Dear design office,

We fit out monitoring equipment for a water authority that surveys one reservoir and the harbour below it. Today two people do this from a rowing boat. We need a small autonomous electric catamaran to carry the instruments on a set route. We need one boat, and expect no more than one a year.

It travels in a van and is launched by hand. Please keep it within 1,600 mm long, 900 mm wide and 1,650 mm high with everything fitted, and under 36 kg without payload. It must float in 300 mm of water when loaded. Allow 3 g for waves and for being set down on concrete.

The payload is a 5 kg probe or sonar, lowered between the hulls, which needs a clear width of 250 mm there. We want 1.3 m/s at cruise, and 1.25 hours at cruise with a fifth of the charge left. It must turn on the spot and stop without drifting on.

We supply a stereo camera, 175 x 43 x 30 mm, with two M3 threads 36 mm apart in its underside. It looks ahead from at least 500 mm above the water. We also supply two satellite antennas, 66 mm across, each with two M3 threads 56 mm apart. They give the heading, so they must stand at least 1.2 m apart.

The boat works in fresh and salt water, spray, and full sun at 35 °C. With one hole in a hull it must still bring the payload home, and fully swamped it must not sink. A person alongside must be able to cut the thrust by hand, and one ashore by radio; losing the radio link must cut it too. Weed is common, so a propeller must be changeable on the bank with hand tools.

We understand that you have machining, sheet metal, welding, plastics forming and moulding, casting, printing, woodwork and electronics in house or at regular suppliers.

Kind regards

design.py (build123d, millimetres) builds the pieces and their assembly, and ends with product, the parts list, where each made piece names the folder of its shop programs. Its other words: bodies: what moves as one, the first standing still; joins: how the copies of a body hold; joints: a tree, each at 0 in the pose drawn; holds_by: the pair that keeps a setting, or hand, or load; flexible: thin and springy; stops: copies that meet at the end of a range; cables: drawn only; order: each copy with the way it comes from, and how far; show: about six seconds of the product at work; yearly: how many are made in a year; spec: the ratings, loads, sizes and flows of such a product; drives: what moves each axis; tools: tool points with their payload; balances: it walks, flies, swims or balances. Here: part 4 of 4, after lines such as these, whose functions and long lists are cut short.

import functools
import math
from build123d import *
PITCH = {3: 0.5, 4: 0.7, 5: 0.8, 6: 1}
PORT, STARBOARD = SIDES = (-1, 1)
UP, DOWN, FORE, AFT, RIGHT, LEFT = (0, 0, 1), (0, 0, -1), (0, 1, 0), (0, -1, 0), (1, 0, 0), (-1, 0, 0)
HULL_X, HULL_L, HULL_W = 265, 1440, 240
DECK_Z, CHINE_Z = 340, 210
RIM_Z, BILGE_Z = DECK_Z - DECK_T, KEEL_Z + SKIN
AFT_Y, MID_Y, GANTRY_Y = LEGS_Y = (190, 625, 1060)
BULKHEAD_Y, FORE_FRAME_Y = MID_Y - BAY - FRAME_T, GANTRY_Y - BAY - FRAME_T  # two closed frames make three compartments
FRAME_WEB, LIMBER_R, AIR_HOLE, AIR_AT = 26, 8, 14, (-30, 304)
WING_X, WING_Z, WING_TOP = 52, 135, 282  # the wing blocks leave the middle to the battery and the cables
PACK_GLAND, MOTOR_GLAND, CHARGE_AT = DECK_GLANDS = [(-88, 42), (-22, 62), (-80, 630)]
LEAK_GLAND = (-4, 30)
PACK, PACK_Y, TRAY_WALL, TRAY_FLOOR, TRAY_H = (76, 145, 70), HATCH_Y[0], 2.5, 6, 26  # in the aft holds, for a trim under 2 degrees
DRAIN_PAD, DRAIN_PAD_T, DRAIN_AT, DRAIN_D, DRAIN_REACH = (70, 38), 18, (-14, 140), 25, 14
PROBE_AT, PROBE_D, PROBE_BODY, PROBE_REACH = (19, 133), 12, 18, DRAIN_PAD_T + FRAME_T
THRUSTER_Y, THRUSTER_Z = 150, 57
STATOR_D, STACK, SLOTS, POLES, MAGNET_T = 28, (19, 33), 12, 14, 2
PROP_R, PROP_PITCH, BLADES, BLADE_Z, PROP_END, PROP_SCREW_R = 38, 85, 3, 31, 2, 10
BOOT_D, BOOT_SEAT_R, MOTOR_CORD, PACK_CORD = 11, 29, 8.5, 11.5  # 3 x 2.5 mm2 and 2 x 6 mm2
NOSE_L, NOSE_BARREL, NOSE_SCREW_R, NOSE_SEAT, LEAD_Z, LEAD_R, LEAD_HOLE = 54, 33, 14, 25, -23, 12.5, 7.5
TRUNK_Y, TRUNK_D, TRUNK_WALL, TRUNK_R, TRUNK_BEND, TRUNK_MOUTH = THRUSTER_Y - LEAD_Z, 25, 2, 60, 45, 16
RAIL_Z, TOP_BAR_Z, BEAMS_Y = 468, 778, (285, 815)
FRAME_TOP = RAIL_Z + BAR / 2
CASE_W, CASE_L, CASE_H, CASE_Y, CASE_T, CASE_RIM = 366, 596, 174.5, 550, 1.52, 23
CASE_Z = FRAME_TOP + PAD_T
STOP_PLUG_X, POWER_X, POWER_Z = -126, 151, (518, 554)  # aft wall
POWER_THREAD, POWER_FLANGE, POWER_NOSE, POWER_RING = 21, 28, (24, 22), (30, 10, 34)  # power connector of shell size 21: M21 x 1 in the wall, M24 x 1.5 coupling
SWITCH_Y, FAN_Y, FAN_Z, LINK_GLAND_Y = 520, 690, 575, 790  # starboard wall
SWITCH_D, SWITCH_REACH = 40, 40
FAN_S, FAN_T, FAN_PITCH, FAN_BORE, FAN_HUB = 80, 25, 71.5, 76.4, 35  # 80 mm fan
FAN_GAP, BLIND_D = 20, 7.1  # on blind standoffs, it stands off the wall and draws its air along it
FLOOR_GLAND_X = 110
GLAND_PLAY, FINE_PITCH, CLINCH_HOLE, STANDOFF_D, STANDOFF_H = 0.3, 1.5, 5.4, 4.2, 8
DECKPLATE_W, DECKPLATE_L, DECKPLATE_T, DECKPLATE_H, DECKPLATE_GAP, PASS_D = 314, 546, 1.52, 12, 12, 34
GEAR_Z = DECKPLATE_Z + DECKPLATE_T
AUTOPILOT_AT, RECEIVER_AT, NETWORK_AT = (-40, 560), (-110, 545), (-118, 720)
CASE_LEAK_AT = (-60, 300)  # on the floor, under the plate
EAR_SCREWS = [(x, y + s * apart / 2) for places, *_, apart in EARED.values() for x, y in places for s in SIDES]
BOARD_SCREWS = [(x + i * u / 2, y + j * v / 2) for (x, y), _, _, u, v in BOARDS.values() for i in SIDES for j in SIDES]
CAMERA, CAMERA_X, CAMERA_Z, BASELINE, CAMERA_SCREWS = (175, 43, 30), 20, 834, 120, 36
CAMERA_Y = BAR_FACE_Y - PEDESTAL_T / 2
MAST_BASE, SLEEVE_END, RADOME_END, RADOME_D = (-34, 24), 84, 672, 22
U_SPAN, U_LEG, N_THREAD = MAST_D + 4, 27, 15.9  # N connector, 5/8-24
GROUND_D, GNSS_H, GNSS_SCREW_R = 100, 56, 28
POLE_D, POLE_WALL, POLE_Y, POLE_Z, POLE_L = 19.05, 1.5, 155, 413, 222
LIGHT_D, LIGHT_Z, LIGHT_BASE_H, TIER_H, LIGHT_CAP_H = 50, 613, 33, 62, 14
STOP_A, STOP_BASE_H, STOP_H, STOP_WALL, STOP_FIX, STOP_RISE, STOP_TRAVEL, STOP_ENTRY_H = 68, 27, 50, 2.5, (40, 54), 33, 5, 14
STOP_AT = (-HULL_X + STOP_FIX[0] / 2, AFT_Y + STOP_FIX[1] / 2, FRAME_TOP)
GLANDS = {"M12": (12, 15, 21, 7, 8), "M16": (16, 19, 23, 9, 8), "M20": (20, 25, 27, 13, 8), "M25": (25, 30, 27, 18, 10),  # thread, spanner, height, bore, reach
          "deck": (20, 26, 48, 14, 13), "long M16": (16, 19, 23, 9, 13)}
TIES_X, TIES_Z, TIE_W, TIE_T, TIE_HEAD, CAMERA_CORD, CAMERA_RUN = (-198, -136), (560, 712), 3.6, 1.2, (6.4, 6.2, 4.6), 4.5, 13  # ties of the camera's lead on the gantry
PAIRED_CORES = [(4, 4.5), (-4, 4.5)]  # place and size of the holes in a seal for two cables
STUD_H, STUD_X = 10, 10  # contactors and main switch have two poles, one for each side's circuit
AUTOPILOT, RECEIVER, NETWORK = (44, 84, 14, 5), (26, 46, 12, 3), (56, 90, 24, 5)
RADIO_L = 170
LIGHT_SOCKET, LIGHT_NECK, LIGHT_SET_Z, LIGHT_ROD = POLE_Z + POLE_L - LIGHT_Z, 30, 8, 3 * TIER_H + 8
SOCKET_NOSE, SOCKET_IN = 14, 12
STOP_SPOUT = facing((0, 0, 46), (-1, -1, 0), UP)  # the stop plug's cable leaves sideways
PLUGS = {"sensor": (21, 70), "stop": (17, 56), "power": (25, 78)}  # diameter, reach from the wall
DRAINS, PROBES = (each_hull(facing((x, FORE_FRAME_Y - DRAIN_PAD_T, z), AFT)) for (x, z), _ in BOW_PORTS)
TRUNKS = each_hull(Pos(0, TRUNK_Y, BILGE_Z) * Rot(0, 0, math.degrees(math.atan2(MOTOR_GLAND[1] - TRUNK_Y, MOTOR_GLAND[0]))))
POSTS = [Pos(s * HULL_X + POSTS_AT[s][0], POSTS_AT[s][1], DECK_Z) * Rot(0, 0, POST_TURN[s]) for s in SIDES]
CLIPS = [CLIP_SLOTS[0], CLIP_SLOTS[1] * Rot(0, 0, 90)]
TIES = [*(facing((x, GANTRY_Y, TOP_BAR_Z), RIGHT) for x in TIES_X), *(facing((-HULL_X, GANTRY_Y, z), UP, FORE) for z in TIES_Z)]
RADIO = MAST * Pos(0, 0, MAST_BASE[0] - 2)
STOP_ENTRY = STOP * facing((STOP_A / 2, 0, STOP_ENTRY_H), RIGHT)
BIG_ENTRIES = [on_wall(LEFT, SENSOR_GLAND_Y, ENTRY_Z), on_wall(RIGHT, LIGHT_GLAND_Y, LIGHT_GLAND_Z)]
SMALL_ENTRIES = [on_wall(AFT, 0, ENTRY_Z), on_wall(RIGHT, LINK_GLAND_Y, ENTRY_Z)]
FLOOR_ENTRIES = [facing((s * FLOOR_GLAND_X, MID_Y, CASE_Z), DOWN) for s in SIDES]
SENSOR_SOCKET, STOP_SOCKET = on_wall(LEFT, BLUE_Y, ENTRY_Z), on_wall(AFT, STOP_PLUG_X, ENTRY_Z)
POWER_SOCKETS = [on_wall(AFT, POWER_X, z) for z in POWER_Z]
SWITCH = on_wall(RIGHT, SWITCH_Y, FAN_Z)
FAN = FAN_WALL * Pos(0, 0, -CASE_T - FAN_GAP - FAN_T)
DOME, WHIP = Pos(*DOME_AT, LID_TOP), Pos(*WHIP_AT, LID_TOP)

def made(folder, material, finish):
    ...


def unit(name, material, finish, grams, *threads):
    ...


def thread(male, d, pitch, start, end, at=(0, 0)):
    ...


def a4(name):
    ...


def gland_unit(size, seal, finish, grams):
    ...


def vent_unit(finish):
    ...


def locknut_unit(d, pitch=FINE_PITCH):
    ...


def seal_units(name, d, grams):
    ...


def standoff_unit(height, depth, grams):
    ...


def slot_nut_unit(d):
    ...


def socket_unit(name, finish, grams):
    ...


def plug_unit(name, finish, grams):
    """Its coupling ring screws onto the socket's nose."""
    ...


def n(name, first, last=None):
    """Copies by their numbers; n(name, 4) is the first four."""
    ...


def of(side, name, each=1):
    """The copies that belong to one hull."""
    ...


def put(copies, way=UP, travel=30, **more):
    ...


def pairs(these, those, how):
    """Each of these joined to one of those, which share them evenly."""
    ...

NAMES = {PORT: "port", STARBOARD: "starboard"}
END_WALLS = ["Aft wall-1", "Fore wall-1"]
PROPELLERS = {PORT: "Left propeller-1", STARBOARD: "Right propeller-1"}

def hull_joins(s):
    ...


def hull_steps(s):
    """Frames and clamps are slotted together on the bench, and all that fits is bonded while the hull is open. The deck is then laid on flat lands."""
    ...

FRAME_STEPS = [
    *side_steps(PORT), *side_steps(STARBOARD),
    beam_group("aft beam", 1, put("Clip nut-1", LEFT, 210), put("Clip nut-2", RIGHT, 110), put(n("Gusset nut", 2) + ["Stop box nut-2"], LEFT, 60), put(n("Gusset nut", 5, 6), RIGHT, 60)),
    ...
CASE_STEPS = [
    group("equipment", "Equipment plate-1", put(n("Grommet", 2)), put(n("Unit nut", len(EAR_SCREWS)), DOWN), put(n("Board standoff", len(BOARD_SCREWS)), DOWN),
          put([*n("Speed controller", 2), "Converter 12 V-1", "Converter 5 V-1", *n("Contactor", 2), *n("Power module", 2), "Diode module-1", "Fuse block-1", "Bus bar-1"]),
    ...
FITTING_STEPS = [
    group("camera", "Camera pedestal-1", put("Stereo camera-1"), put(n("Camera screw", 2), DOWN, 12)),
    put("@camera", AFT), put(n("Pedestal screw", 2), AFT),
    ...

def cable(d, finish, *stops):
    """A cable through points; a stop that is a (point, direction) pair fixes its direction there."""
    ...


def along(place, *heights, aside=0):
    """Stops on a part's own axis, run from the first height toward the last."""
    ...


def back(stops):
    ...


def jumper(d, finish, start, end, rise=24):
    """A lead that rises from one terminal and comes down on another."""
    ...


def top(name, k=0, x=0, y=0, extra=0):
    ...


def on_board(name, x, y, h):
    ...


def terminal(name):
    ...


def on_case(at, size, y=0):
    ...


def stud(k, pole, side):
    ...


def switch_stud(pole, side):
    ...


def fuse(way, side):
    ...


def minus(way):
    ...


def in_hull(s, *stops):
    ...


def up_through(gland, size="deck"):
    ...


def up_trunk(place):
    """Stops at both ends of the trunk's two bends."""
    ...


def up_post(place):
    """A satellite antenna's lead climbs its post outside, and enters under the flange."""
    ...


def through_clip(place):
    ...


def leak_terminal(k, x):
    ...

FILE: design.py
def hull_cables(s):
    """One side's circuit, from its pack to its thruster."""
    k = SIDES.index(s)
    socket, controller = POWER_SOCKETS[k], top("Speed controller", k, 0, -22)
    pack = (0, PACK_Y - PACK[1] / 2 + 14, BILGE_Z + TRAY_FLOOR + PACK[2] + 8)
    split, splice = (s * FLOOR_GLAND_X, MID_Y, GEAR_Z + 20), (0, TRUNK_Y, THRUSTER_Z + LEAD_R + 7)
    shunt_in, shunt_out = (top("Power module", k, 0, j * STUD_X, STUD_H) for j in (1, -1))
    to_plug = ([(-268, 92, 432), (-190, 146, 442), (-80, 164, 452), (60, 150, 458), (124, 116, 474), (150, 134, 508)] if s == PORT else
               [(232, 68, 436), (200, 84, 484), (166, 116, 532)])
    under_case = [((-324, 71, 429), (1, 1, 0)), (-270, 120, 416), (-212, 178, 410)] if s == PORT else [((177, 84, 430), FORE), (175, 190, 440)]
    leak_run = ([(-274, 40, 410), (-300, 100, 452), (-300, 180, 452), (-284, 260, 460), (-281, 400, 466), (-294, 462, 490), (-284, 480, 535), *back(along(SENSOR_SOCKET, PLUGS["sensor"][1]))] if s == PORT else
                [(260, 46, 418), (240, 110, 452), (204, 162, 457), *through_clip(CLIPS[1]), ((10, 176, 458), LEFT), (-44, 162, 464), (-62, 162, 475), *through_clip(CLIPS[0]),
                 (-58, 213, 492), (-34, 208, 522), (-9, 206, 543), *along(SMALL_ENTRIES[0], 25, -10), (-10, 300, 560), (-70, 470, 555), (terminal("leaks"), DOWN)])
    return [
        cable(MOTOR_CORD, CORD, *in_hull(s, (splice, UP)), *up_trunk(TRUNKS[k]), *in_hull(s, *up_through(MOTOR_GLAND)), *to_plug, *back(along(socket, PLUGS["power"][1]))),
        *(cable(2.2, finish, *in_hull(s, ((u, *splice[1:]), DOWN), ((u, TRUNK_Y - 7, splice[2] - 7), AFT), *(((u, y, THRUSTER_Z + LEAD_R), AFT) for y in (TRUNK_Y - 20, THRUSTER_Y - STACK[0] + 2))))
          for u, finish in ((-2.3, "blue plastic"), (0, "green plastic"), (2.3, WHITE))),  # the three phases
        cable(MOTOR_CORD, CORD, *along(socket, -SOCKET_IN), (POWER_X - 14, 302, POWER_Z[k] + 14), ((POWER_X + controller[0]) / 2 - 14, 320, 560), (controller, DOWN)),
        cable(PACK_CORD, CORD, *in_hull(s, (pack, UP), (0, 316, 256), (-8, 243, 284), (-44, 160, 292), ((PACK_GLAND[0], PACK_GLAND[1] + 38, 289), AFT), *up_through(PACK_GLAND)), *under_case,
              (s * 165, 300, 440), (s * 135, 500, 430), ((s * FLOOR_GLAND_X, MID_Y - 38, 423), FORE), *along(FLOOR_ENTRIES[k], GLANDS["M20"][2], -10), (split, UP)),
        jumper(4.5, RED, split, shunt_in, 28),
        cable(4.5, CORD, (split, UP), (s * 55, 610, 570), (18, minus(3 - k)[1] + 10, 560), (minus(3 - k), DOWN)),
        cable(4.5, RED, (shunt_out, UP), (s * 30 + 44, 600, 590 + 8 * k), (108, 522, switch_stud(k, -1)[2] + 12), (switch_stud(k, -1), RIGHT)),
        *(cable(4.5, RED, (switch_stud(k, 1), LEFT), (102, (SWITCH_Y + fuse(way, 1)[1]) / 2, switch_stud(k, 1)[2] - 2), (fuse(way, 1), DOWN)) for way in (k, 2 + k)),
        jumper(4.5, RED, fuse(k, -1), stud(0, k, STARBOARD), 26 + 8 * k),
        jumper(4.5, RED, stud(0, k, PORT), stud(1, k, STARBOARD), 20),
        jumper(4.5, RED, stud(1, k, PORT), top("Speed controller", k, 8, 24), 22 + 12 * k),
        jumper(4.5, CORD, minus(0), top("Speed controller", k, -8, 24), 90),
        jumper(3, RED, fuse(2 + k, -1), top("Diode module", 0, s * 6, 14), 40),
        jumper(3, GREY, top("Power module", k, -s * 8, -16), on_case(AUTOPILOT_AT, AUTOPILOT, 30), 36),
        jumper(3.5, GREY, on_case(AUTOPILOT_AT, AUTOPILOT, -30), top("Speed controller", k, -12, 0), 74),
        cable(7, CORD, *in_hull(s, ((8, *pack[1:]), UP), (6, 366, 254), (-20, 500, 298), ((AIR_AT[0] - 2, BULKHEAD_Y, AIR_AT[1]), FORE), (-56, 616, 296), ((*CHARGE_AT, DECK_Z - GLANDS["deck"][4]), UP))),
        cable(4, CORD, *in_hull(s, (leak_terminal(0, -2), UP), (2, 262, 160), (18, 242, 182), (30, 150, 226), (16, 46, 272), *up_through(LEAK_GLAND, "long M16")), *leak_run),
        cable(3, CORD, *in_hull(s, (leak_terminal(1, -3), UP), ((-4, 848, 264), UP), ((-8, 800, 292), AFT), (-14, 678, 290), ((AIR_AT[0] + 4, BULKHEAD_Y + 20, AIR_AT[1]), AFT), ((AIR_AT[0] + 4, BULKHEAD_Y - 4, AIR_AT[1]), AFT),
                                (14, 530, 298), ((60, 470, WING_TOP + 3), AFT), ((60, 340, WING_TOP + 3), AFT), (36, 292, 280), (16, 276, 200), (leak_terminal(0, 3), DOWN))),
        cable(3, CORD, *along(PROBES[k], PROBE_BODY), *in_hull(s, ((24, 930, BILGE_Z + 4), AFT), (20, 884, 150), (leak_terminal(1, 3), DOWN))),
    ]


CORD, RED, WHITE, GREY = "black rubber", "red plastic", "white plastic", "grey plastic"

# Supply rails
#   14.8 V, two circuits that share only their minus, 26 A each at most: pack with its 40 A fuse, power module, one pole of the main switch, 30 A fuse,
#     one pole each of button contactor and radio contactor, that side's speed controller (6 mm2 throughout)
#   14.8 V, 5 A: from each pole of the main switch by a 15 A fuse and a diode, so that either pack runs the electronics and neither charges the other (1.5 mm2)
#   12 V, 6 A: 7.5 A fuse, converter; vision computer 15 W, network hub and radio 11 W, safety board, coils and lamps 10 W, fan 2 W
#   5 V, 5 A: 3 A fuse, converter; navigation computer 6 W, autopilot 2 W, satellite receiver 1.5 W
# Loads and inputs
#   each thruster: its speed controller (30 A, phase current limited to 23 A; pulses from the autopilot, and speed, current and stall back to it);
#     three phases of 2.5 mm2 by the 30 A plug, the motor gland and the trunk
#   power modules: volts and amperes of each pack to the autopilot, which turns for home at 20 % of charge
#   charging: each pack by its own deck socket, 2 x 1.5 mm2, fused at 10 A
#   stop button: in series with the first contactor's coil, by the aft plug; no software lies between
#   radio stop: control receiver, safety board, second contactor's coil; the board's controller must hold it on, and lets go when the link is lost
#   state: a pulse from the autopilot gives the safety board the mode for its lamps; a two-way line to the navigation computer brings a stop from the shore
#   leak sensors: safety board; each hull's three, one a compartment, lie in parallel on one input, port by the blue plug, starboard by the aft gland; one on the case's floor
#   stack light: safety board, four cores through the pole; fan: 12 V converter
#   camera: vision computer, USB along the port rail and post; satellite antennas: receiver, coax; network radio: hub, power over Ethernet
# Black and grey cables hold all the cores of their link; most of the ties that hold them to the frame are left out
CABLES = [
    *hull_cables(PORT), *hull_cables(STARBOARD),
    *(jumper(3, RED, top("Diode module", 0, 0, -14), fuse(way, 1), 76) for way in (4, 5)),
    *(jumper(2.5, RED, fuse(4 + k, -1), top("Converter", k, 12, 24), 70) for k in (0, 1)),
    *(jumper(2.5, CORD, minus(1), top("Converter", k, 4, 24), 56) for k in (0, 1)),
    *(jumper(3.5, CORD, top("Converter", 0, -12, 24), end, rise) for end, rise in (
        (terminal("supply"), 20), (on_board("Vision computer", -27, -31, 15), 72), (on_case(NETWORK_AT, NETWORK, -32), 50))),
    cable(3, CORD, (top("Converter", 0, -20, 24), UP), (0, 470, 606), (112, 626, 590), (tuple((FAN * Pos(-FAN_S / 2 + 2, 0, 0)).position), RIGHT)),
    *(jumper(3.5, CORD, top("Converter", 1, -12, 24), end, rise) for end, rise in (
        (on_board("Navigation computer", 24, -18, 8), 62), (on_case(AUTOPILOT_AT, AUTOPILOT, -15), 40), (on_board("Satellite receiver", -4, -21, 5), 54))),
    jumper(3, CORD, terminal("button coil"), top("Contactor", 0, 0, -17), 30),
    jumper(3, CORD, terminal("radio coil"), top("Contactor", 1, 0, -17), 16),
    jumper(3.5, GREY, terminal("receiver"), on_case(RECEIVER_AT, RECEIVER, -12)),
    jumper(3.5, GREY, on_case(RECEIVER_AT, RECEIVER), on_case(AUTOPILOT_AT, AUTOPILOT)),
    jumper(3.5, GREY, on_case(AUTOPILOT_AT, AUTOPILOT, 30), on_board("Satellite receiver", 4, -21, 5)),
    jumper(3.5, GREY, on_case(AUTOPILOT_AT, AUTOPILOT, 15), on_board("Navigation computer", -10, -33, 14), 30),
    jumper(3.5, GREY, terminal("status"), on_board("Navigation computer", -6, -33, 14), 44),
    jumper(3, GREY, terminal("status"), on_case(AUTOPILOT_AT, AUTOPILOT, -30), 32),
    cable(3, CORD, ((CASE_LEAK_AT[0], CASE_LEAK_AT[1] - 21, CASE_Z + CASE_T + 5), AFT), ((CASE_LEAK_AT[0], 266, GEAR_Z + 4), UP), (-62, 300, 556), (-80, 450, 560), (terminal("leaks"), DOWN)),
    jumper(4, "blue plastic", on_case(NETWORK_AT, NETWORK), on_board("Navigation computer", 10, -33, 16)),
    jumper(4, "blue plastic", on_case(NETWORK_AT, NETWORK, -16), on_board("Vision computer", -9, -31, 15), 40),
    cable(4, CORD, *along(SENSOR_SOCKET, -SOCKET_IN), (-125, 482, 550), (terminal("leaks"), DOWN)),
    cable(4, CORD, *along(STOP_SOCKET, -SOCKET_IN), (-122, 320, 556), (-102, 404, 548), (terminal("button"), DOWN)),
    cable(4, CORD, *along(STOP_SOCKET * STOP_SPOUT, 15), (-164, 214, 502), *along(STOP_ENTRY, 23, -10), (STOP_AT[0] + 10, STOP_AT[1], FRAME_TOP + STOP_ENTRY_H)),
    cable(3, CORD, *along(WHIP, -9), (130, 340, 628), (118, 600, 640), (40, 668, 640), (-70, 630, 616), (on_case(RECEIVER_AT, RECEIVER, 12), DOWN)),  # both lid antennas have a loop that lets the lid be laid aside
    cable(4, CORD, *along(DOME, -12), (0, 740, 622), (-20, 600, 628), (-85, 545, 636), (-148, 610, 622), (-134, 730, 590), (on_case(NETWORK_AT, NETWORK, 32), DOWN)),
    cable(CAMERA_CORD, CORD, (on_board("Vision computer", 9, -31, 15), UP), (20, 724, 576), (-120, 744, 556), *along(BIG_ENTRIES[0], -10, 29, aside=PAIRED_CORES[0][0]),
          (-246, 760, 534), (-258, 812, 488), ((-258, 870, 481), FORE), ((-251.5, 1015, 481), FORE), ((-251.5, 1054, 520), UP), *(((CAMERA_RUN - HULL_X, GANTRY_Y, z), UP) for z in TIES_Z),
          *(((x, GANTRY_Y, TOP_BAR_Z - CAMERA_RUN), RIGHT) for x in (*TIES_X, -70)), (-10, 1040, 736), (45, 1010, 728), (82, 990, 772), (80, 988, 826), ((CAMERA_X + 56, CAMERA_Y - CAMERA[1] / 2, CAMERA_Z + CAMERA[2] / 2), FORE)),
    cable(4, CORD, (on_board("Satellite receiver", -30, 0, 9), UP), (-70, 690, 562), (-140, 748, 550), *along(BIG_ENTRIES[0], -10, 29, aside=PAIRED_CORES[1][0]),
          (-244, 770, 548), (-268, 836, 490), (-279, 920, 478), (-280, 1030, 468), (-279, 1080, 440), (-268, 1104, 380), (-265, 1140, 348), *up_post(POSTS[0])),
    cable(4, CORD, (on_board("Satellite receiver", 30, 0, 9), UP), (40, 600, 608), (110, 370, 612), *along(BIG_ENTRIES[1], -10, 29, aside=PAIRED_CORES[0][0]),
          (252, 298, 570), (277, 258, 528), (283, 238, 470), (287, 226, 410), (306, 190, 356), ((328, 140, 344), (0.5, -1, 0)), *up_post(POSTS[1])),
    cable(4.5, CORD, (terminal("lamps"), UP), (-30, 440, 596), (100, 330, 596), *along(BIG_ENTRIES[1], -10, 29, aside=PAIRED_CORES[1][0]),
          (250, 290, 566), (262, 248, 516), (232, 228, 484), (212, 222, 446), (208, 180, 400), (232, 154, 378), (258, 154, 386), ((HULL_X, POLE_Y, POLE_Z - 5), UP), ((HULL_X, POLE_Y, POLE_Z + POLE_L), UP)),
    cable(5.5, CORD, (on_case(NETWORK_AT, NETWORK, 16), UP), (-60, 764, 572), (110, 790, 556), *along(SMALL_ENTRIES[1], -10, 25),
          (240, 812, 530), (246, 880, 490), (226, 985, 494), (192, 1028, 530), *back(along(RADIO, -RADIO_L))),
]

STACK_LIGHT, OMNI, STOP_STATION = "LED stack light 50 mm, three tiers, 12 V 3 W, IP65", "omnidirectional antenna 5 GHz 12 dBi, N socket", "emergency stop button in a box 68 x 68, mushroom head 40, one opening contact 10 A, IP67"
MOTOR, ISOLATOR, FAN_NAME = "frameless brushless outrunner motor 2814, 360 KV, 16 V 25 A, stator and rotor ring sealed in epoxy for flooded use", "battery main switch, two poles, 2 x 50 A, with panel gasket, IP67", "fan 80 x 80 x 25 with brushless motor, 12 V 2.2 W, 64 m3/h"
SENSOR_LINK, STOP_LINK = (f"circular connector M16, {kind}, IP68, socket with panel gasket, and plug" for kind in ("4 pins 5 A", "2 pins 5 A, side outlet"))
POWER_LINK = "circular power connector, shell size 21, 3 pins of 3 mm, 30 A, screw terminals to 4 mm2, cable 7 to 12 mm, IP68, socket with panel gasket, and plug"
BLACK, CASE_PAINT, SILVER, ANODISED = "black plastic", "#e9ebee paint", "aluminium", "#1a1b1e anodised"
YELLOW = "#e8c32a plastic"
SHEET, PROFILE = "aluminium 5052-H32", "aluminium 6063-T6"
TEE_NUT = unit("closed-end tee nut M6 for bonding, stainless", "stainless steel 316", "stainless steel", 4.5, thread(False, 6, PITCH[6], -7.7, 5))
PROPELLER_RPM = 3500

product = {
    "name": "Autonomous surface vessel",
    "yearly": 1,
    "pieces": {
        **{name: made(name.lower().replace(" ", "_"), "ASA", "#16171b plastic") for name in ("Hull shell", "Port deck", "Starboard deck", "Skeg")},
        **{name: made(name.lower().replace(" ", "_"), "ASA", GREY) for name in (
            "Midship frame", "Bulkhead", "Fore frame", "Bow frame", "Stern clamp", "Left sheer clamp", "Right sheer clamp", "Left fore clamp", "Right fore clamp", "Bow clamp",
            "Deck pad", "Keel pad", "Post pad", "Drain pad", "Cable trunk", "Trunk head")},
        **{f"{name} foam": made(f"{name.lower()}_foam", "foam", "#e8e0b0 plastic") for name in ("Stern", "Hold", "Midship", "Forward", "Bow")},
        "Hatch coaming": made("hatch_coaming", "ASA", BLACK),
        "Hatch seal": made("hatch_seal", "foam", "black rubber"),
        "Hatch cover": made("hatch_cover", SHEET, "#23262d paint"),
        "Battery tray": made("battery_tray", "PA12", "grey plastic"),
        "Thruster base": made("thruster_base", "PA12", BLACK),
        "Nose cone": made("nose_cone", "PA12", BLACK),
        "Duct": made("duct", "PA12", BLACK),
        "Left propeller": made("left_propeller", "PA12", "#4f8fe0 plastic"),
        "Right propeller": made("right_propeller", "PA12", "#4f8fe0 plastic"),
        "Thruster bracket": made("thruster_bracket", "PA12", BLACK),
        "Rotor can": made("rotor_can", "stainless steel 316", "stainless steel"),
        "Rotor shaft": made("rotor_shaft", "stainless steel 316", "stainless steel"),
        "Shaft collar": made("shaft_collar", "stainless steel 316", "stainless steel"),
        "Foot": made("foot", "ASA", "#26272b plastic"),
        "Aft leg": made("aft_leg", PROFILE, ANODISED),
        "Middle leg": made("middle_leg", PROFILE, SILVER),
        "Gantry post": made("gantry_post", PROFILE, ANODISED),
        "Rail": made("rail", PROFILE, ANODISED),
        "Crossbeam": made("crossbeam", PROFILE, ANODISED),
        "Gusset": made("gusset", SHEET, SILVER),
        "Corner plate": made("corner_plate", SHEET, SILVER),
        "Case pad": made("case_pad", "rubber EPDM", "black rubber"),
        "Case tub": made("case_tub", SHEET, CASE_PAINT),
        "Aft wall": made("aft_wall", SHEET, CASE_PAINT),
        "Fore wall": made("fore_wall", SHEET, CASE_PAINT),
        "Case lid": made("case_lid", SHEET, SILVER),
        "Lid seal": made("lid_seal", "foam", "black rubber"),
        "Lid catch": made("lid_catch", "PA12", "#1f6fb0 plastic"),
        "Outlet hood": made("outlet_hood", "ASA", BLACK),
        "Corner strip": made("corner_strip", PROFILE, SILVER),
        "Equipment plate": made("equipment_plate", SHEET, SILVER),
        "Safety board": made("safety_board", "FR4", "green"),
        "Camera pedestal": made("camera_pedestal", "PA12", BLACK),
        "Antenna plate": made("antenna_plate", SHEET, SILVER),
        "Antenna post": made("antenna_post", "PA12", BLACK),
        "Ground plane": made("ground_plane", SHEET, SILVER),
        "Pole holder": made("pole_holder", "PA12", BLACK),
        "Light pole": made("light_pole", PROFILE, SILVER),

        "Stator": unit(MOTOR, "laminated silicon steel and copper", "copper", 52),
        "Magnet ring": unit(MOTOR, "neodymium magnets and steel in epoxy", "dark grey plastic", 30),
        "Thruster bush": unit("flanged plain bush 5 x 7 x 5, flange 11, plastic, underwater grade, water uptake under 0.1 %", "filled pps with solid lubricant", "dark grey plastic", 0.26),
        "Battery pack": unit("lithium-ion battery pack 4S6P 14.8 V 15 Ah in a sealed case, IP67, with protection board, thermistor, 40 A fuse and a charging lead fused at 10 A", "abs", "#2a58b0 plastic", 1400),
        "Battery strap": {**unit("hook and loop strap 20 x 400", "fabric", "black", 8), "flexible": True},
        "Leak sensor": unit("leak probe with two sensing tracks, 5 V", "FR4", "blue", 6),
        "Bow probe": unit("screw-in leak probe M12 x 1.5 with O-ring, two stainless pins, plug-in lead, 5 V, IP68", "pa6", BLACK, 10, thread(True, PROBE_D, FINE_PITCH, 0, -PROBE_REACH)),
        "Drain plug": unit("drain plug M25 x 1.5 with O-ring and thumb grip, nylon", "pa6", "red plastic", 8, thread(True, DRAIN_D, FINE_PITCH, 0, -DRAIN_REACH)),
        "Speed controller": unit("brushless speed controller 7 to 26 V 30 A, reversing, with heat sink, phase current limit set to 23 A, stall cut-out after 1 s, and telemetry",
                                 "aluminium", "#3060b0 paint", 65),
        "Converter 12 V": unit("DC converter 9 to 36 V in, 12 V 6 A out, potted", "aluminium", SILVER, 120),
        "Converter 5 V": unit("DC converter 9 to 36 V in, 5 V 5 A out, potted", "aluminium", SILVER, 120),
        "Contactor": unit("DC contactor, two poles, 2 x 50 A, normally open, coil 12 V 3 W", "pa6", BLACK, 210),
        "Fuse block": unit("fuse block, six separate blade fuses: 2 x 30 A, 2 x 15 A, 7.5 A, 3 A", "pa6", BLACK, 150),
        "Power module": unit("autopilot power module, voltage and current sensor, 30 V 60 A", "pa6", BLACK, 25),
        "Diode module": unit("dual Schottky diode module, common cathode, 2 x 20 A 45 V, with heat sink", "aluminium", SILVER, 40),
        "Bus bar": unit("bus bar 100 A, four studs", "brass", "brass", 80),
        "Vision computer": unit("vision computer module with carrier and heat sink, 12 V 15 W", "FR4", "dark grey", 180),
        "Navigation computer": unit("single-board computer, 5 V 6 W", "FR4", "green", 55),
        "Satellite receiver": unit("two-antenna RTK satellite receiver board, 5 V 1.5 W", "FR4", "blue", 30),
        "Autopilot": unit("autopilot with inertial unit, 5 V 2 W", "abs", "#e07020 plastic", 50),
        "Control receiver": unit("radio control receiver 2.4 GHz, 5 V, with failsafe", "abs", BLACK, 15),
        "Network hub": unit("Ethernet hub, five ports, with power output and mobile modem, 12 V 4 W", "aluminium", "dark grey paint", 170),
        "Main switch": unit(ISOLATOR, "pa6", BLACK, 110, thread(True, SWITCH_D, 1.5, 0, -20)),
        "Main switch knob": unit(ISOLATOR, "pa6", "red plastic", 8),
        "Fan frame": unit(FAN_NAME, "pbt, glass-filled", BLACK, 44),
        "Fan rotor": unit(FAN_NAME, "pbt, glass-filled", "dark grey plastic", 30),
        "Stereo camera": unit("stereo camera, baseline 120 mm, USB 5 V 2 W, IP66", "aluminium", "#1b1c20 paint", 230,
                              *(thread(False, 3, PITCH[3], 0, 6.5, (s * CAMERA_SCREWS / 2, 0)) for s in SIDES)),
        "Satellite antenna": unit("satellite antenna, multi-band, conical radome 66 mm", "pc", "white plastic", 185,
                                  *(thread(False, 3, PITCH[3], 0, 6.5, (s * GNSS_SCREW_R, 0)) for s in SIDES)),
        "Dome antenna": unit("low dome antenna for the mobile network, 118 mm, stud M16 with gasket", "asa", BLACK, 220, thread(True, 16, 1.5, 0, -12)),
        "Whip antenna": unit("whip antenna 2.4 GHz, stud M12 with gasket", "pa6", BLACK, 15, thread(True, 12, 1.5, 0, -9)),
        "Antenna base": unit(OMNI, "aluminium", SILVER, 130, thread(True, N_THREAD, 1.058, MAST_BASE[0], MAST_BASE[0] - 14)),
        "Antenna sleeve": unit(OMNI, "pa6", BLACK, 30),
        "Antenna radome": unit(OMNI, "glass-fibre tube", "white plastic", 170),
        "Antenna cap": unit(OMNI, "pa6", BLACK, 5),
        "Network radio": unit("outdoor network radio 5 GHz, N plug, powered over Ethernet, 7 W", "asa", "white plastic", 180, thread(False, N_THREAD, 1.058, 0, -12)),
        "Light base": unit(STACK_LIGHT, "pc", BLACK, 50, {"male": False, "d": 4, "pitch": PITCH[4], "from": [LIGHT_NECK / 2, 0, LIGHT_SET_Z], "to": [POLE_D / 2, 0, LIGHT_SET_Z]},
                           thread(False, 4, PITCH[4], LIGHT_BASE_H, LIGHT_SOCKET)),
        "Green lamp": unit(STACK_LIGHT, "pc", "#0f9a5a plastic", 50),
        "Amber lamp": unit(STACK_LIGHT, "pc", "#f79a10 plastic", 50),
        "Red lamp": unit(STACK_LIGHT, "pc", "#c8161e plastic", 50),
        "Light cap": unit(STACK_LIGHT, "pc", BLACK, 35, thread(True, 4, PITCH[4], 12 - LIGHT_ROD, -LIGHT_ROD)),
        "Stop box": unit(STOP_STATION, "abs", BLACK, 55),
        "Stop box lid": unit(STOP_STATION, "abs", "#f5b80c plastic", 55),
        "Stop button": unit(STOP_STATION, "pa6", "#b81c20 plastic", 14),
        "Sensor socket": socket_unit(SENSOR_LINK, "#1f4fa8 plastic", 12),
        "Sensor plug": plug_unit(SENSOR_LINK, "#1a2350 plastic", 20),
        "Stop socket": socket_unit(STOP_LINK, "nickel", 12),
        "Stop plug": plug_unit(STOP_LINK, BLACK, 15),
        "Thruster socket": unit(POWER_LINK, "pa6", BLACK, 24, thread(True, POWER_THREAD, 1, 0, -SOCKET_IN), thread(True, POWER_NOSE[0], 1.5, 5, POWER_NOSE[1])),
        "Thruster plug": unit(POWER_LINK, "pa6", BLACK, 44, thread(False, POWER_NOSE[0], 1.5, POWER_RING[1], POWER_NOSE[1])),
        "Thruster socket nut": locknut_unit(POWER_THREAD, 1),
        "Breather": vent_unit("light grey plastic"),
        "Hull vent": vent_unit(BLACK),
        "Pack gland": gland_unit("deck", "cable 7 to 13 mm", YELLOW, 20),
        "Motor gland": gland_unit("deck", "cable 7 to 13 mm", YELLOW, 20),
        "Cable boot": unit("strain relief boot for an 8.5 mm cable, EPDM", "rubber EPDM", "black rubber", 1),
        "Charge socket": unit("charging socket M20, 2 pins 10 A, with panel gasket and sealing cap, IP68", "pa6", YELLOW, 25, thread(True, 20, 1.5, 0, -GLANDS["deck"][4])),
        "Leak gland": gland_unit("long M16", "long thread, cable 4 to 9 mm", "light grey plastic", 8),
        "Floor gland": gland_unit("M20", "cable 7 to 13 mm", "grey plastic", 12),
        "Stop gland": gland_unit("M12", "cable 3 to 7 mm", BLACK, 4),
        "Small gland": gland_unit("M16", "cable 4 to 9 mm", "grey plastic", 7),
        # Its halves close round the leads after their plugs, 18 across at most, have passed the wall's hole
        "Large gland": unit("split cable gland M25 x 1.5 with sealing washer, for two cables of 4 to 4.5 mm with plugs, IP66", "pc", "light grey plastic", 18,
                            thread(True, 25, 1.5, 0, -GLANDS["M25"][4])),
        **{f"{name} nut": locknut_unit(12) for name in ("Stop gland", "Breather", "Hull vent", "Whip")},
        **{f"{name} nut": locknut_unit(16) for name in ("Small gland", "Leak gland", "Socket", "Dome")},
        **{f"{name} nut": locknut_unit(20) for name in ("Deck gland", "Floor gland")},
        "Large gland nut": locknut_unit(25),
        "Main switch nut": locknut_unit(SWITCH_D),
        **{f"{name} nut": slot_nut_unit(5) for name in ("Gusset", "Corner", "Rail", "Post", "Case", "Pedestal", "Antenna plate")},
        **{f"{name} nut": slot_nut_unit(4) for name in ("Stop box", "Clip")},
        **seal_units("Case", 5, 0.28),
        **seal_units("Stop box", 4, 0.22),
        "Cable clip": {**unit("nylon P-clip 4 mm, 10 wide, M4, black", "pa6", BLACK, 0.55), "flexible": True},
        "Cable tie": {**unit("cable tie 3.6 x 140, nylon, black, 180 N", "pa6", BLACK, 0.6), "flexible": True},
        "Corner bracket": unit("corner bracket 28 x 28 for profile 20, die-cast", "aluminium A380", SILVER, 11),
        "U bolt": unit("U bolt M4 for 30 mm tube, stainless", "stainless steel 316", "stainless steel", 11,
                       *(thread(True, 4, PITCH[4], -12, -U_LEG, (s * U_SPAN / 2, 0)) for s in SIDES)),
        "Grommet": unit("open grommet for a 34 mm hole, bore 28, EPDM", "rubber EPDM", "black rubber", 3),
        "Pad sleeve": unit("spacer sleeve 5.3 x 10 x 10, aluminium", "aluminium", SILVER, 1.5),
        "Holder sleeve": unit("spacer sleeve 5.3 x 7 x 8, stainless", "stainless steel 316", "stainless steel", 1),
        **{f"{name} tee nut": TEE_NUT for name in ("Deck", "Keel", "Post")},
        "Hatch insert": {"bought": "INSERT M4x8"},
        **{f"{name} insert": {"bought": "INSERT M3x6"} for name in ("Nose", "Duct", "Outlet")},
        "Lid nut": unit("blind rivet nut M5, closed end, spacer head 3.5 high, stainless", "stainless steel 316", "stainless steel", 4, thread(False, 5, PITCH[5], -5, -14.5)),
        "Fan standoff": standoff_unit(FAN_GAP, 12, 5),
        "Plate standoff": standoff_unit(DECKPLATE_GAP, 9, 3.3),
        "Unit nut": {"bought": "CLINCH M4"},
        "Board standoff": {"bought": "STANDOFF M3x8"},
        **{name: a4(size) for size, names in {  # machine screws without a locknut are set with a thread locker made for plastics, except on hatches and lid
            "ISO7380 M3x6": ("Propeller screw", "Board screw"), "ISO7380 M3x8": ("Outlet screw",), "ISO7380 M3x10": ("Satellite antenna screw", "Camera screw"),
            "ISO7380 M4x8": ("Unit screw", "Plate screw", "Stop box screw", "Clip screw"), "ISO7380 M4x10": ("Hatch screw",),
            "ISO7380 M5x8": ("Gusset screw", "Corner screw", "Knee screw", "Antenna plate screw"), "ISO7380 M5x12": ("Beam screw", "Rail screw"),
            "ISO7380 M5x16": ("Pedestal screw", "Holder screw", "Lid screw"), "ISO7380 M5x18": ("Case bolt",), "ISO7380 M5x20": ("Catch screw",), "ISO7380 M5x45": ("Leg bolt",),
            "ISO4762 M3x30": ("Nose screw",), "ISO4762 M4x12": ("Light screw",), "ISO4762 M4x20": ("Pole clamp screw",), "ISO4762 M4x35": ("Fan screw",),
            "ISO4762 M6x20": ("Foot bolt", "Post bolt"), "ISO10642 M3x16": ("Bracket screw",), "ISO10642 M6x20": ("Keel bolt",),
            "ISO4026 M3x4": ("Collar screw",), "TAPPING 2.9x9.5": ("Duct screw",),
            "ISO10511 M4": ("U bolt nut", "Pole clamp nut"), "ISO7040 M5": ("Leg nut",),
            "ISO7089 M5": ("Thrust washer", "Leg washer"), "ISO7089 M6": ("Foot washer", "Post washer")}.items() for name in names},
    },
    "bodies": {
        "boat": [],
        **{f"{NAMES[s]} rotor": [PROPELLERS[s], *of(s, "Propeller screw", 2), *of(s, "Thrust washer", 2),
                                 *(of(s, name)[0] for name in ("Magnet ring", "Rotor can", "Rotor shaft", "Shaft collar", "Collar screw"))] for s in SIDES},
        "fan rotor": ["Fan rotor-1"],
        "stop button": ["Stop button-1"],
        "switch knob": ["Main switch knob-1"],
    },
    "joins": [
        *hull_joins(PORT), *hull_joins(STARBOARD),
        *pairs(END_WALLS + n("Corner strip", 4) + ["Leak sensor-5"], "Case tub-1", "glue"), *pairs(n("Corner strip", 4), END_WALLS, "glue"),  # the adhesive also fills the corner reliefs and the seams of the rim
        *pairs(n("Lid nut", 4), END_WALLS, "press"), *pairs(n("Lid nut", 5, 8) + n("Fan standoff", 4) + n("Plate standoff", 4), "Case tub-1", "press"),  # all are closed, and set in sealant
        ["Outlet hood-1", "Aft wall-1", "glue"],  # bedded in sealant, which closes its four screw holes
        ["Lid seal-1", "Case lid-1", "glue"],
        *pairs(n("Unit nut", len(EAR_SCREWS)) + n("Board standoff", len(BOARD_SCREWS)), "Equipment plate-1", "press"),
        *pairs(["Autopilot-1", "Control receiver-1", "Network hub-1"], "Equipment plate-1", "glue"),  # stuck on with foam tape
        *pairs(n("Outlet insert", 4), "Outlet hood-1", "press"),  # melted in
        ["Light pole-1", "Pole holder-1", "clamp"],
        *pairs(n("Holder sleeve", 2), "Pole holder-1", "glue"),  # epoxy
        *pairs(n("Cable tie", len(TIES)), ["Crossbeam-4", "Gantry post-1"], "tie"),
    ],
    "joints": [
        *({"name": f"{NAMES[s]} propeller", "type": "hinge", "on": "boat", "moves": f"{NAMES[s]} rotor", "at": [s * HULL_X, THRUSTER_Y - BLADE_Z, THRUSTER_Z], "axis": list(FORE)} for s in SIDES),
        {"name": "fan", "type": "hinge", "on": "boat", "moves": "fan rotor", "at": list(FAN.position), "axis": list(RIGHT)},
        {"name": "stop", "type": "slide", "on": "boat", "moves": "stop button", "at": [*STOP_AT[:2], FRAME_TOP + STOP_H], "axis": list(DOWN), "range": [0, STOP_TRAVEL],
         "holds_by": ["Stop button-1", "Stop box lid-1"]},
        {"name": "main switch", "type": "hinge", "on": "boat", "moves": "switch knob", "at": list(SWITCH.position), "axis": list(RIGHT), "range": [0, 90],
         "holds_by": ["Main switch knob-1", "Main switch-1"]},
    ],
    "stops": [{"joint": "stop", "at": STOP_TRAVEL, "between": ["Stop button-1", "Stop box lid-1"]}],
    # 360 KV gives 0.0265 N m an ampere. With 0.29 ohm, full throttle at 14.8 V is 3500 rpm, 0.47 N m, 18 A and 40 N of thrust,
    # and on a full pack 3830 rpm, 0.56 N m and 21 A. At any throttle the controller holds a fouled motor to 23 A (0.6 N m, 153 W), under the motor's 25 A
    # and the plug's 30 A; a stalled one is cut off after 1 s, 7 K warmer, and reported to the autopilot. The 30 A fuse guards only the wiring
    "drives": [
        *({"joint": f"{NAMES[s]} propeller", "by": of(s, "Stator") + of(s, "Magnet ring"), "rated": 0.5, "peak": 0.6, "speed": 6 * PROPELLER_RPM, "brake": False} for s in SIDES),
        {"joint": "fan", "by": ["Fan frame-1", "Fan rotor-1"], "rated": 0.003, "peak": 0.005, "speed": 18000, "brake": False},
    ],
    "tools": [{"on": "Crossbeam-2", "at": [0, BEAMS_Y[0], RAIL_Z], "payload_kg": 5}],  # a probe or sonar hangs from the slot between the hulls
    "balances": True,  # it floats
    "cables": CABLES,
    # The thruster's cable is spliced and potted before its rotor goes on, and gets its plug once it is through the trunk; all others are laid before hatches and lid close
    "order": [
        *FRAME_STEPS, {"put": ["@frame"]},
        *hull_steps(PORT), *hull_steps(STARBOARD), put("@port hull", DOWN, 70), put("@starboard hull", DOWN, 70),
        put(n("Leg washer", 6), RIGHT, 15), put(n("Leg washer", 7, 12), LEFT, 15), put(n("Leg bolt", 6), RIGHT, 50), put(n("Leg nut", 6), LEFT, 15),
        *CASE_STEPS, *FITTING_STEPS,
    ],
    "show": [
        {"light": True, "seconds": 0.5},
        {"move": {"port propeller": -1440, "starboard propeller": 1440, "fan": 1440}, "seconds": 2.5, "steady": True},
        {"move": {"port propeller": -2160, "starboard propeller": 720, "fan": 2160}, "seconds": 1.5, "steady": True},
        {"move": {"port propeller": -1440, "starboard propeller": 0, "fan": 2880}, "seconds": 1.5, "steady": True},
        {"move": {"stop": STOP_TRAVEL}, "seconds": 0.5},
    ],
    "spec": {"grams": 28000, "volts": 14.8, "watts": 580, "run_hours": 1.25},
}
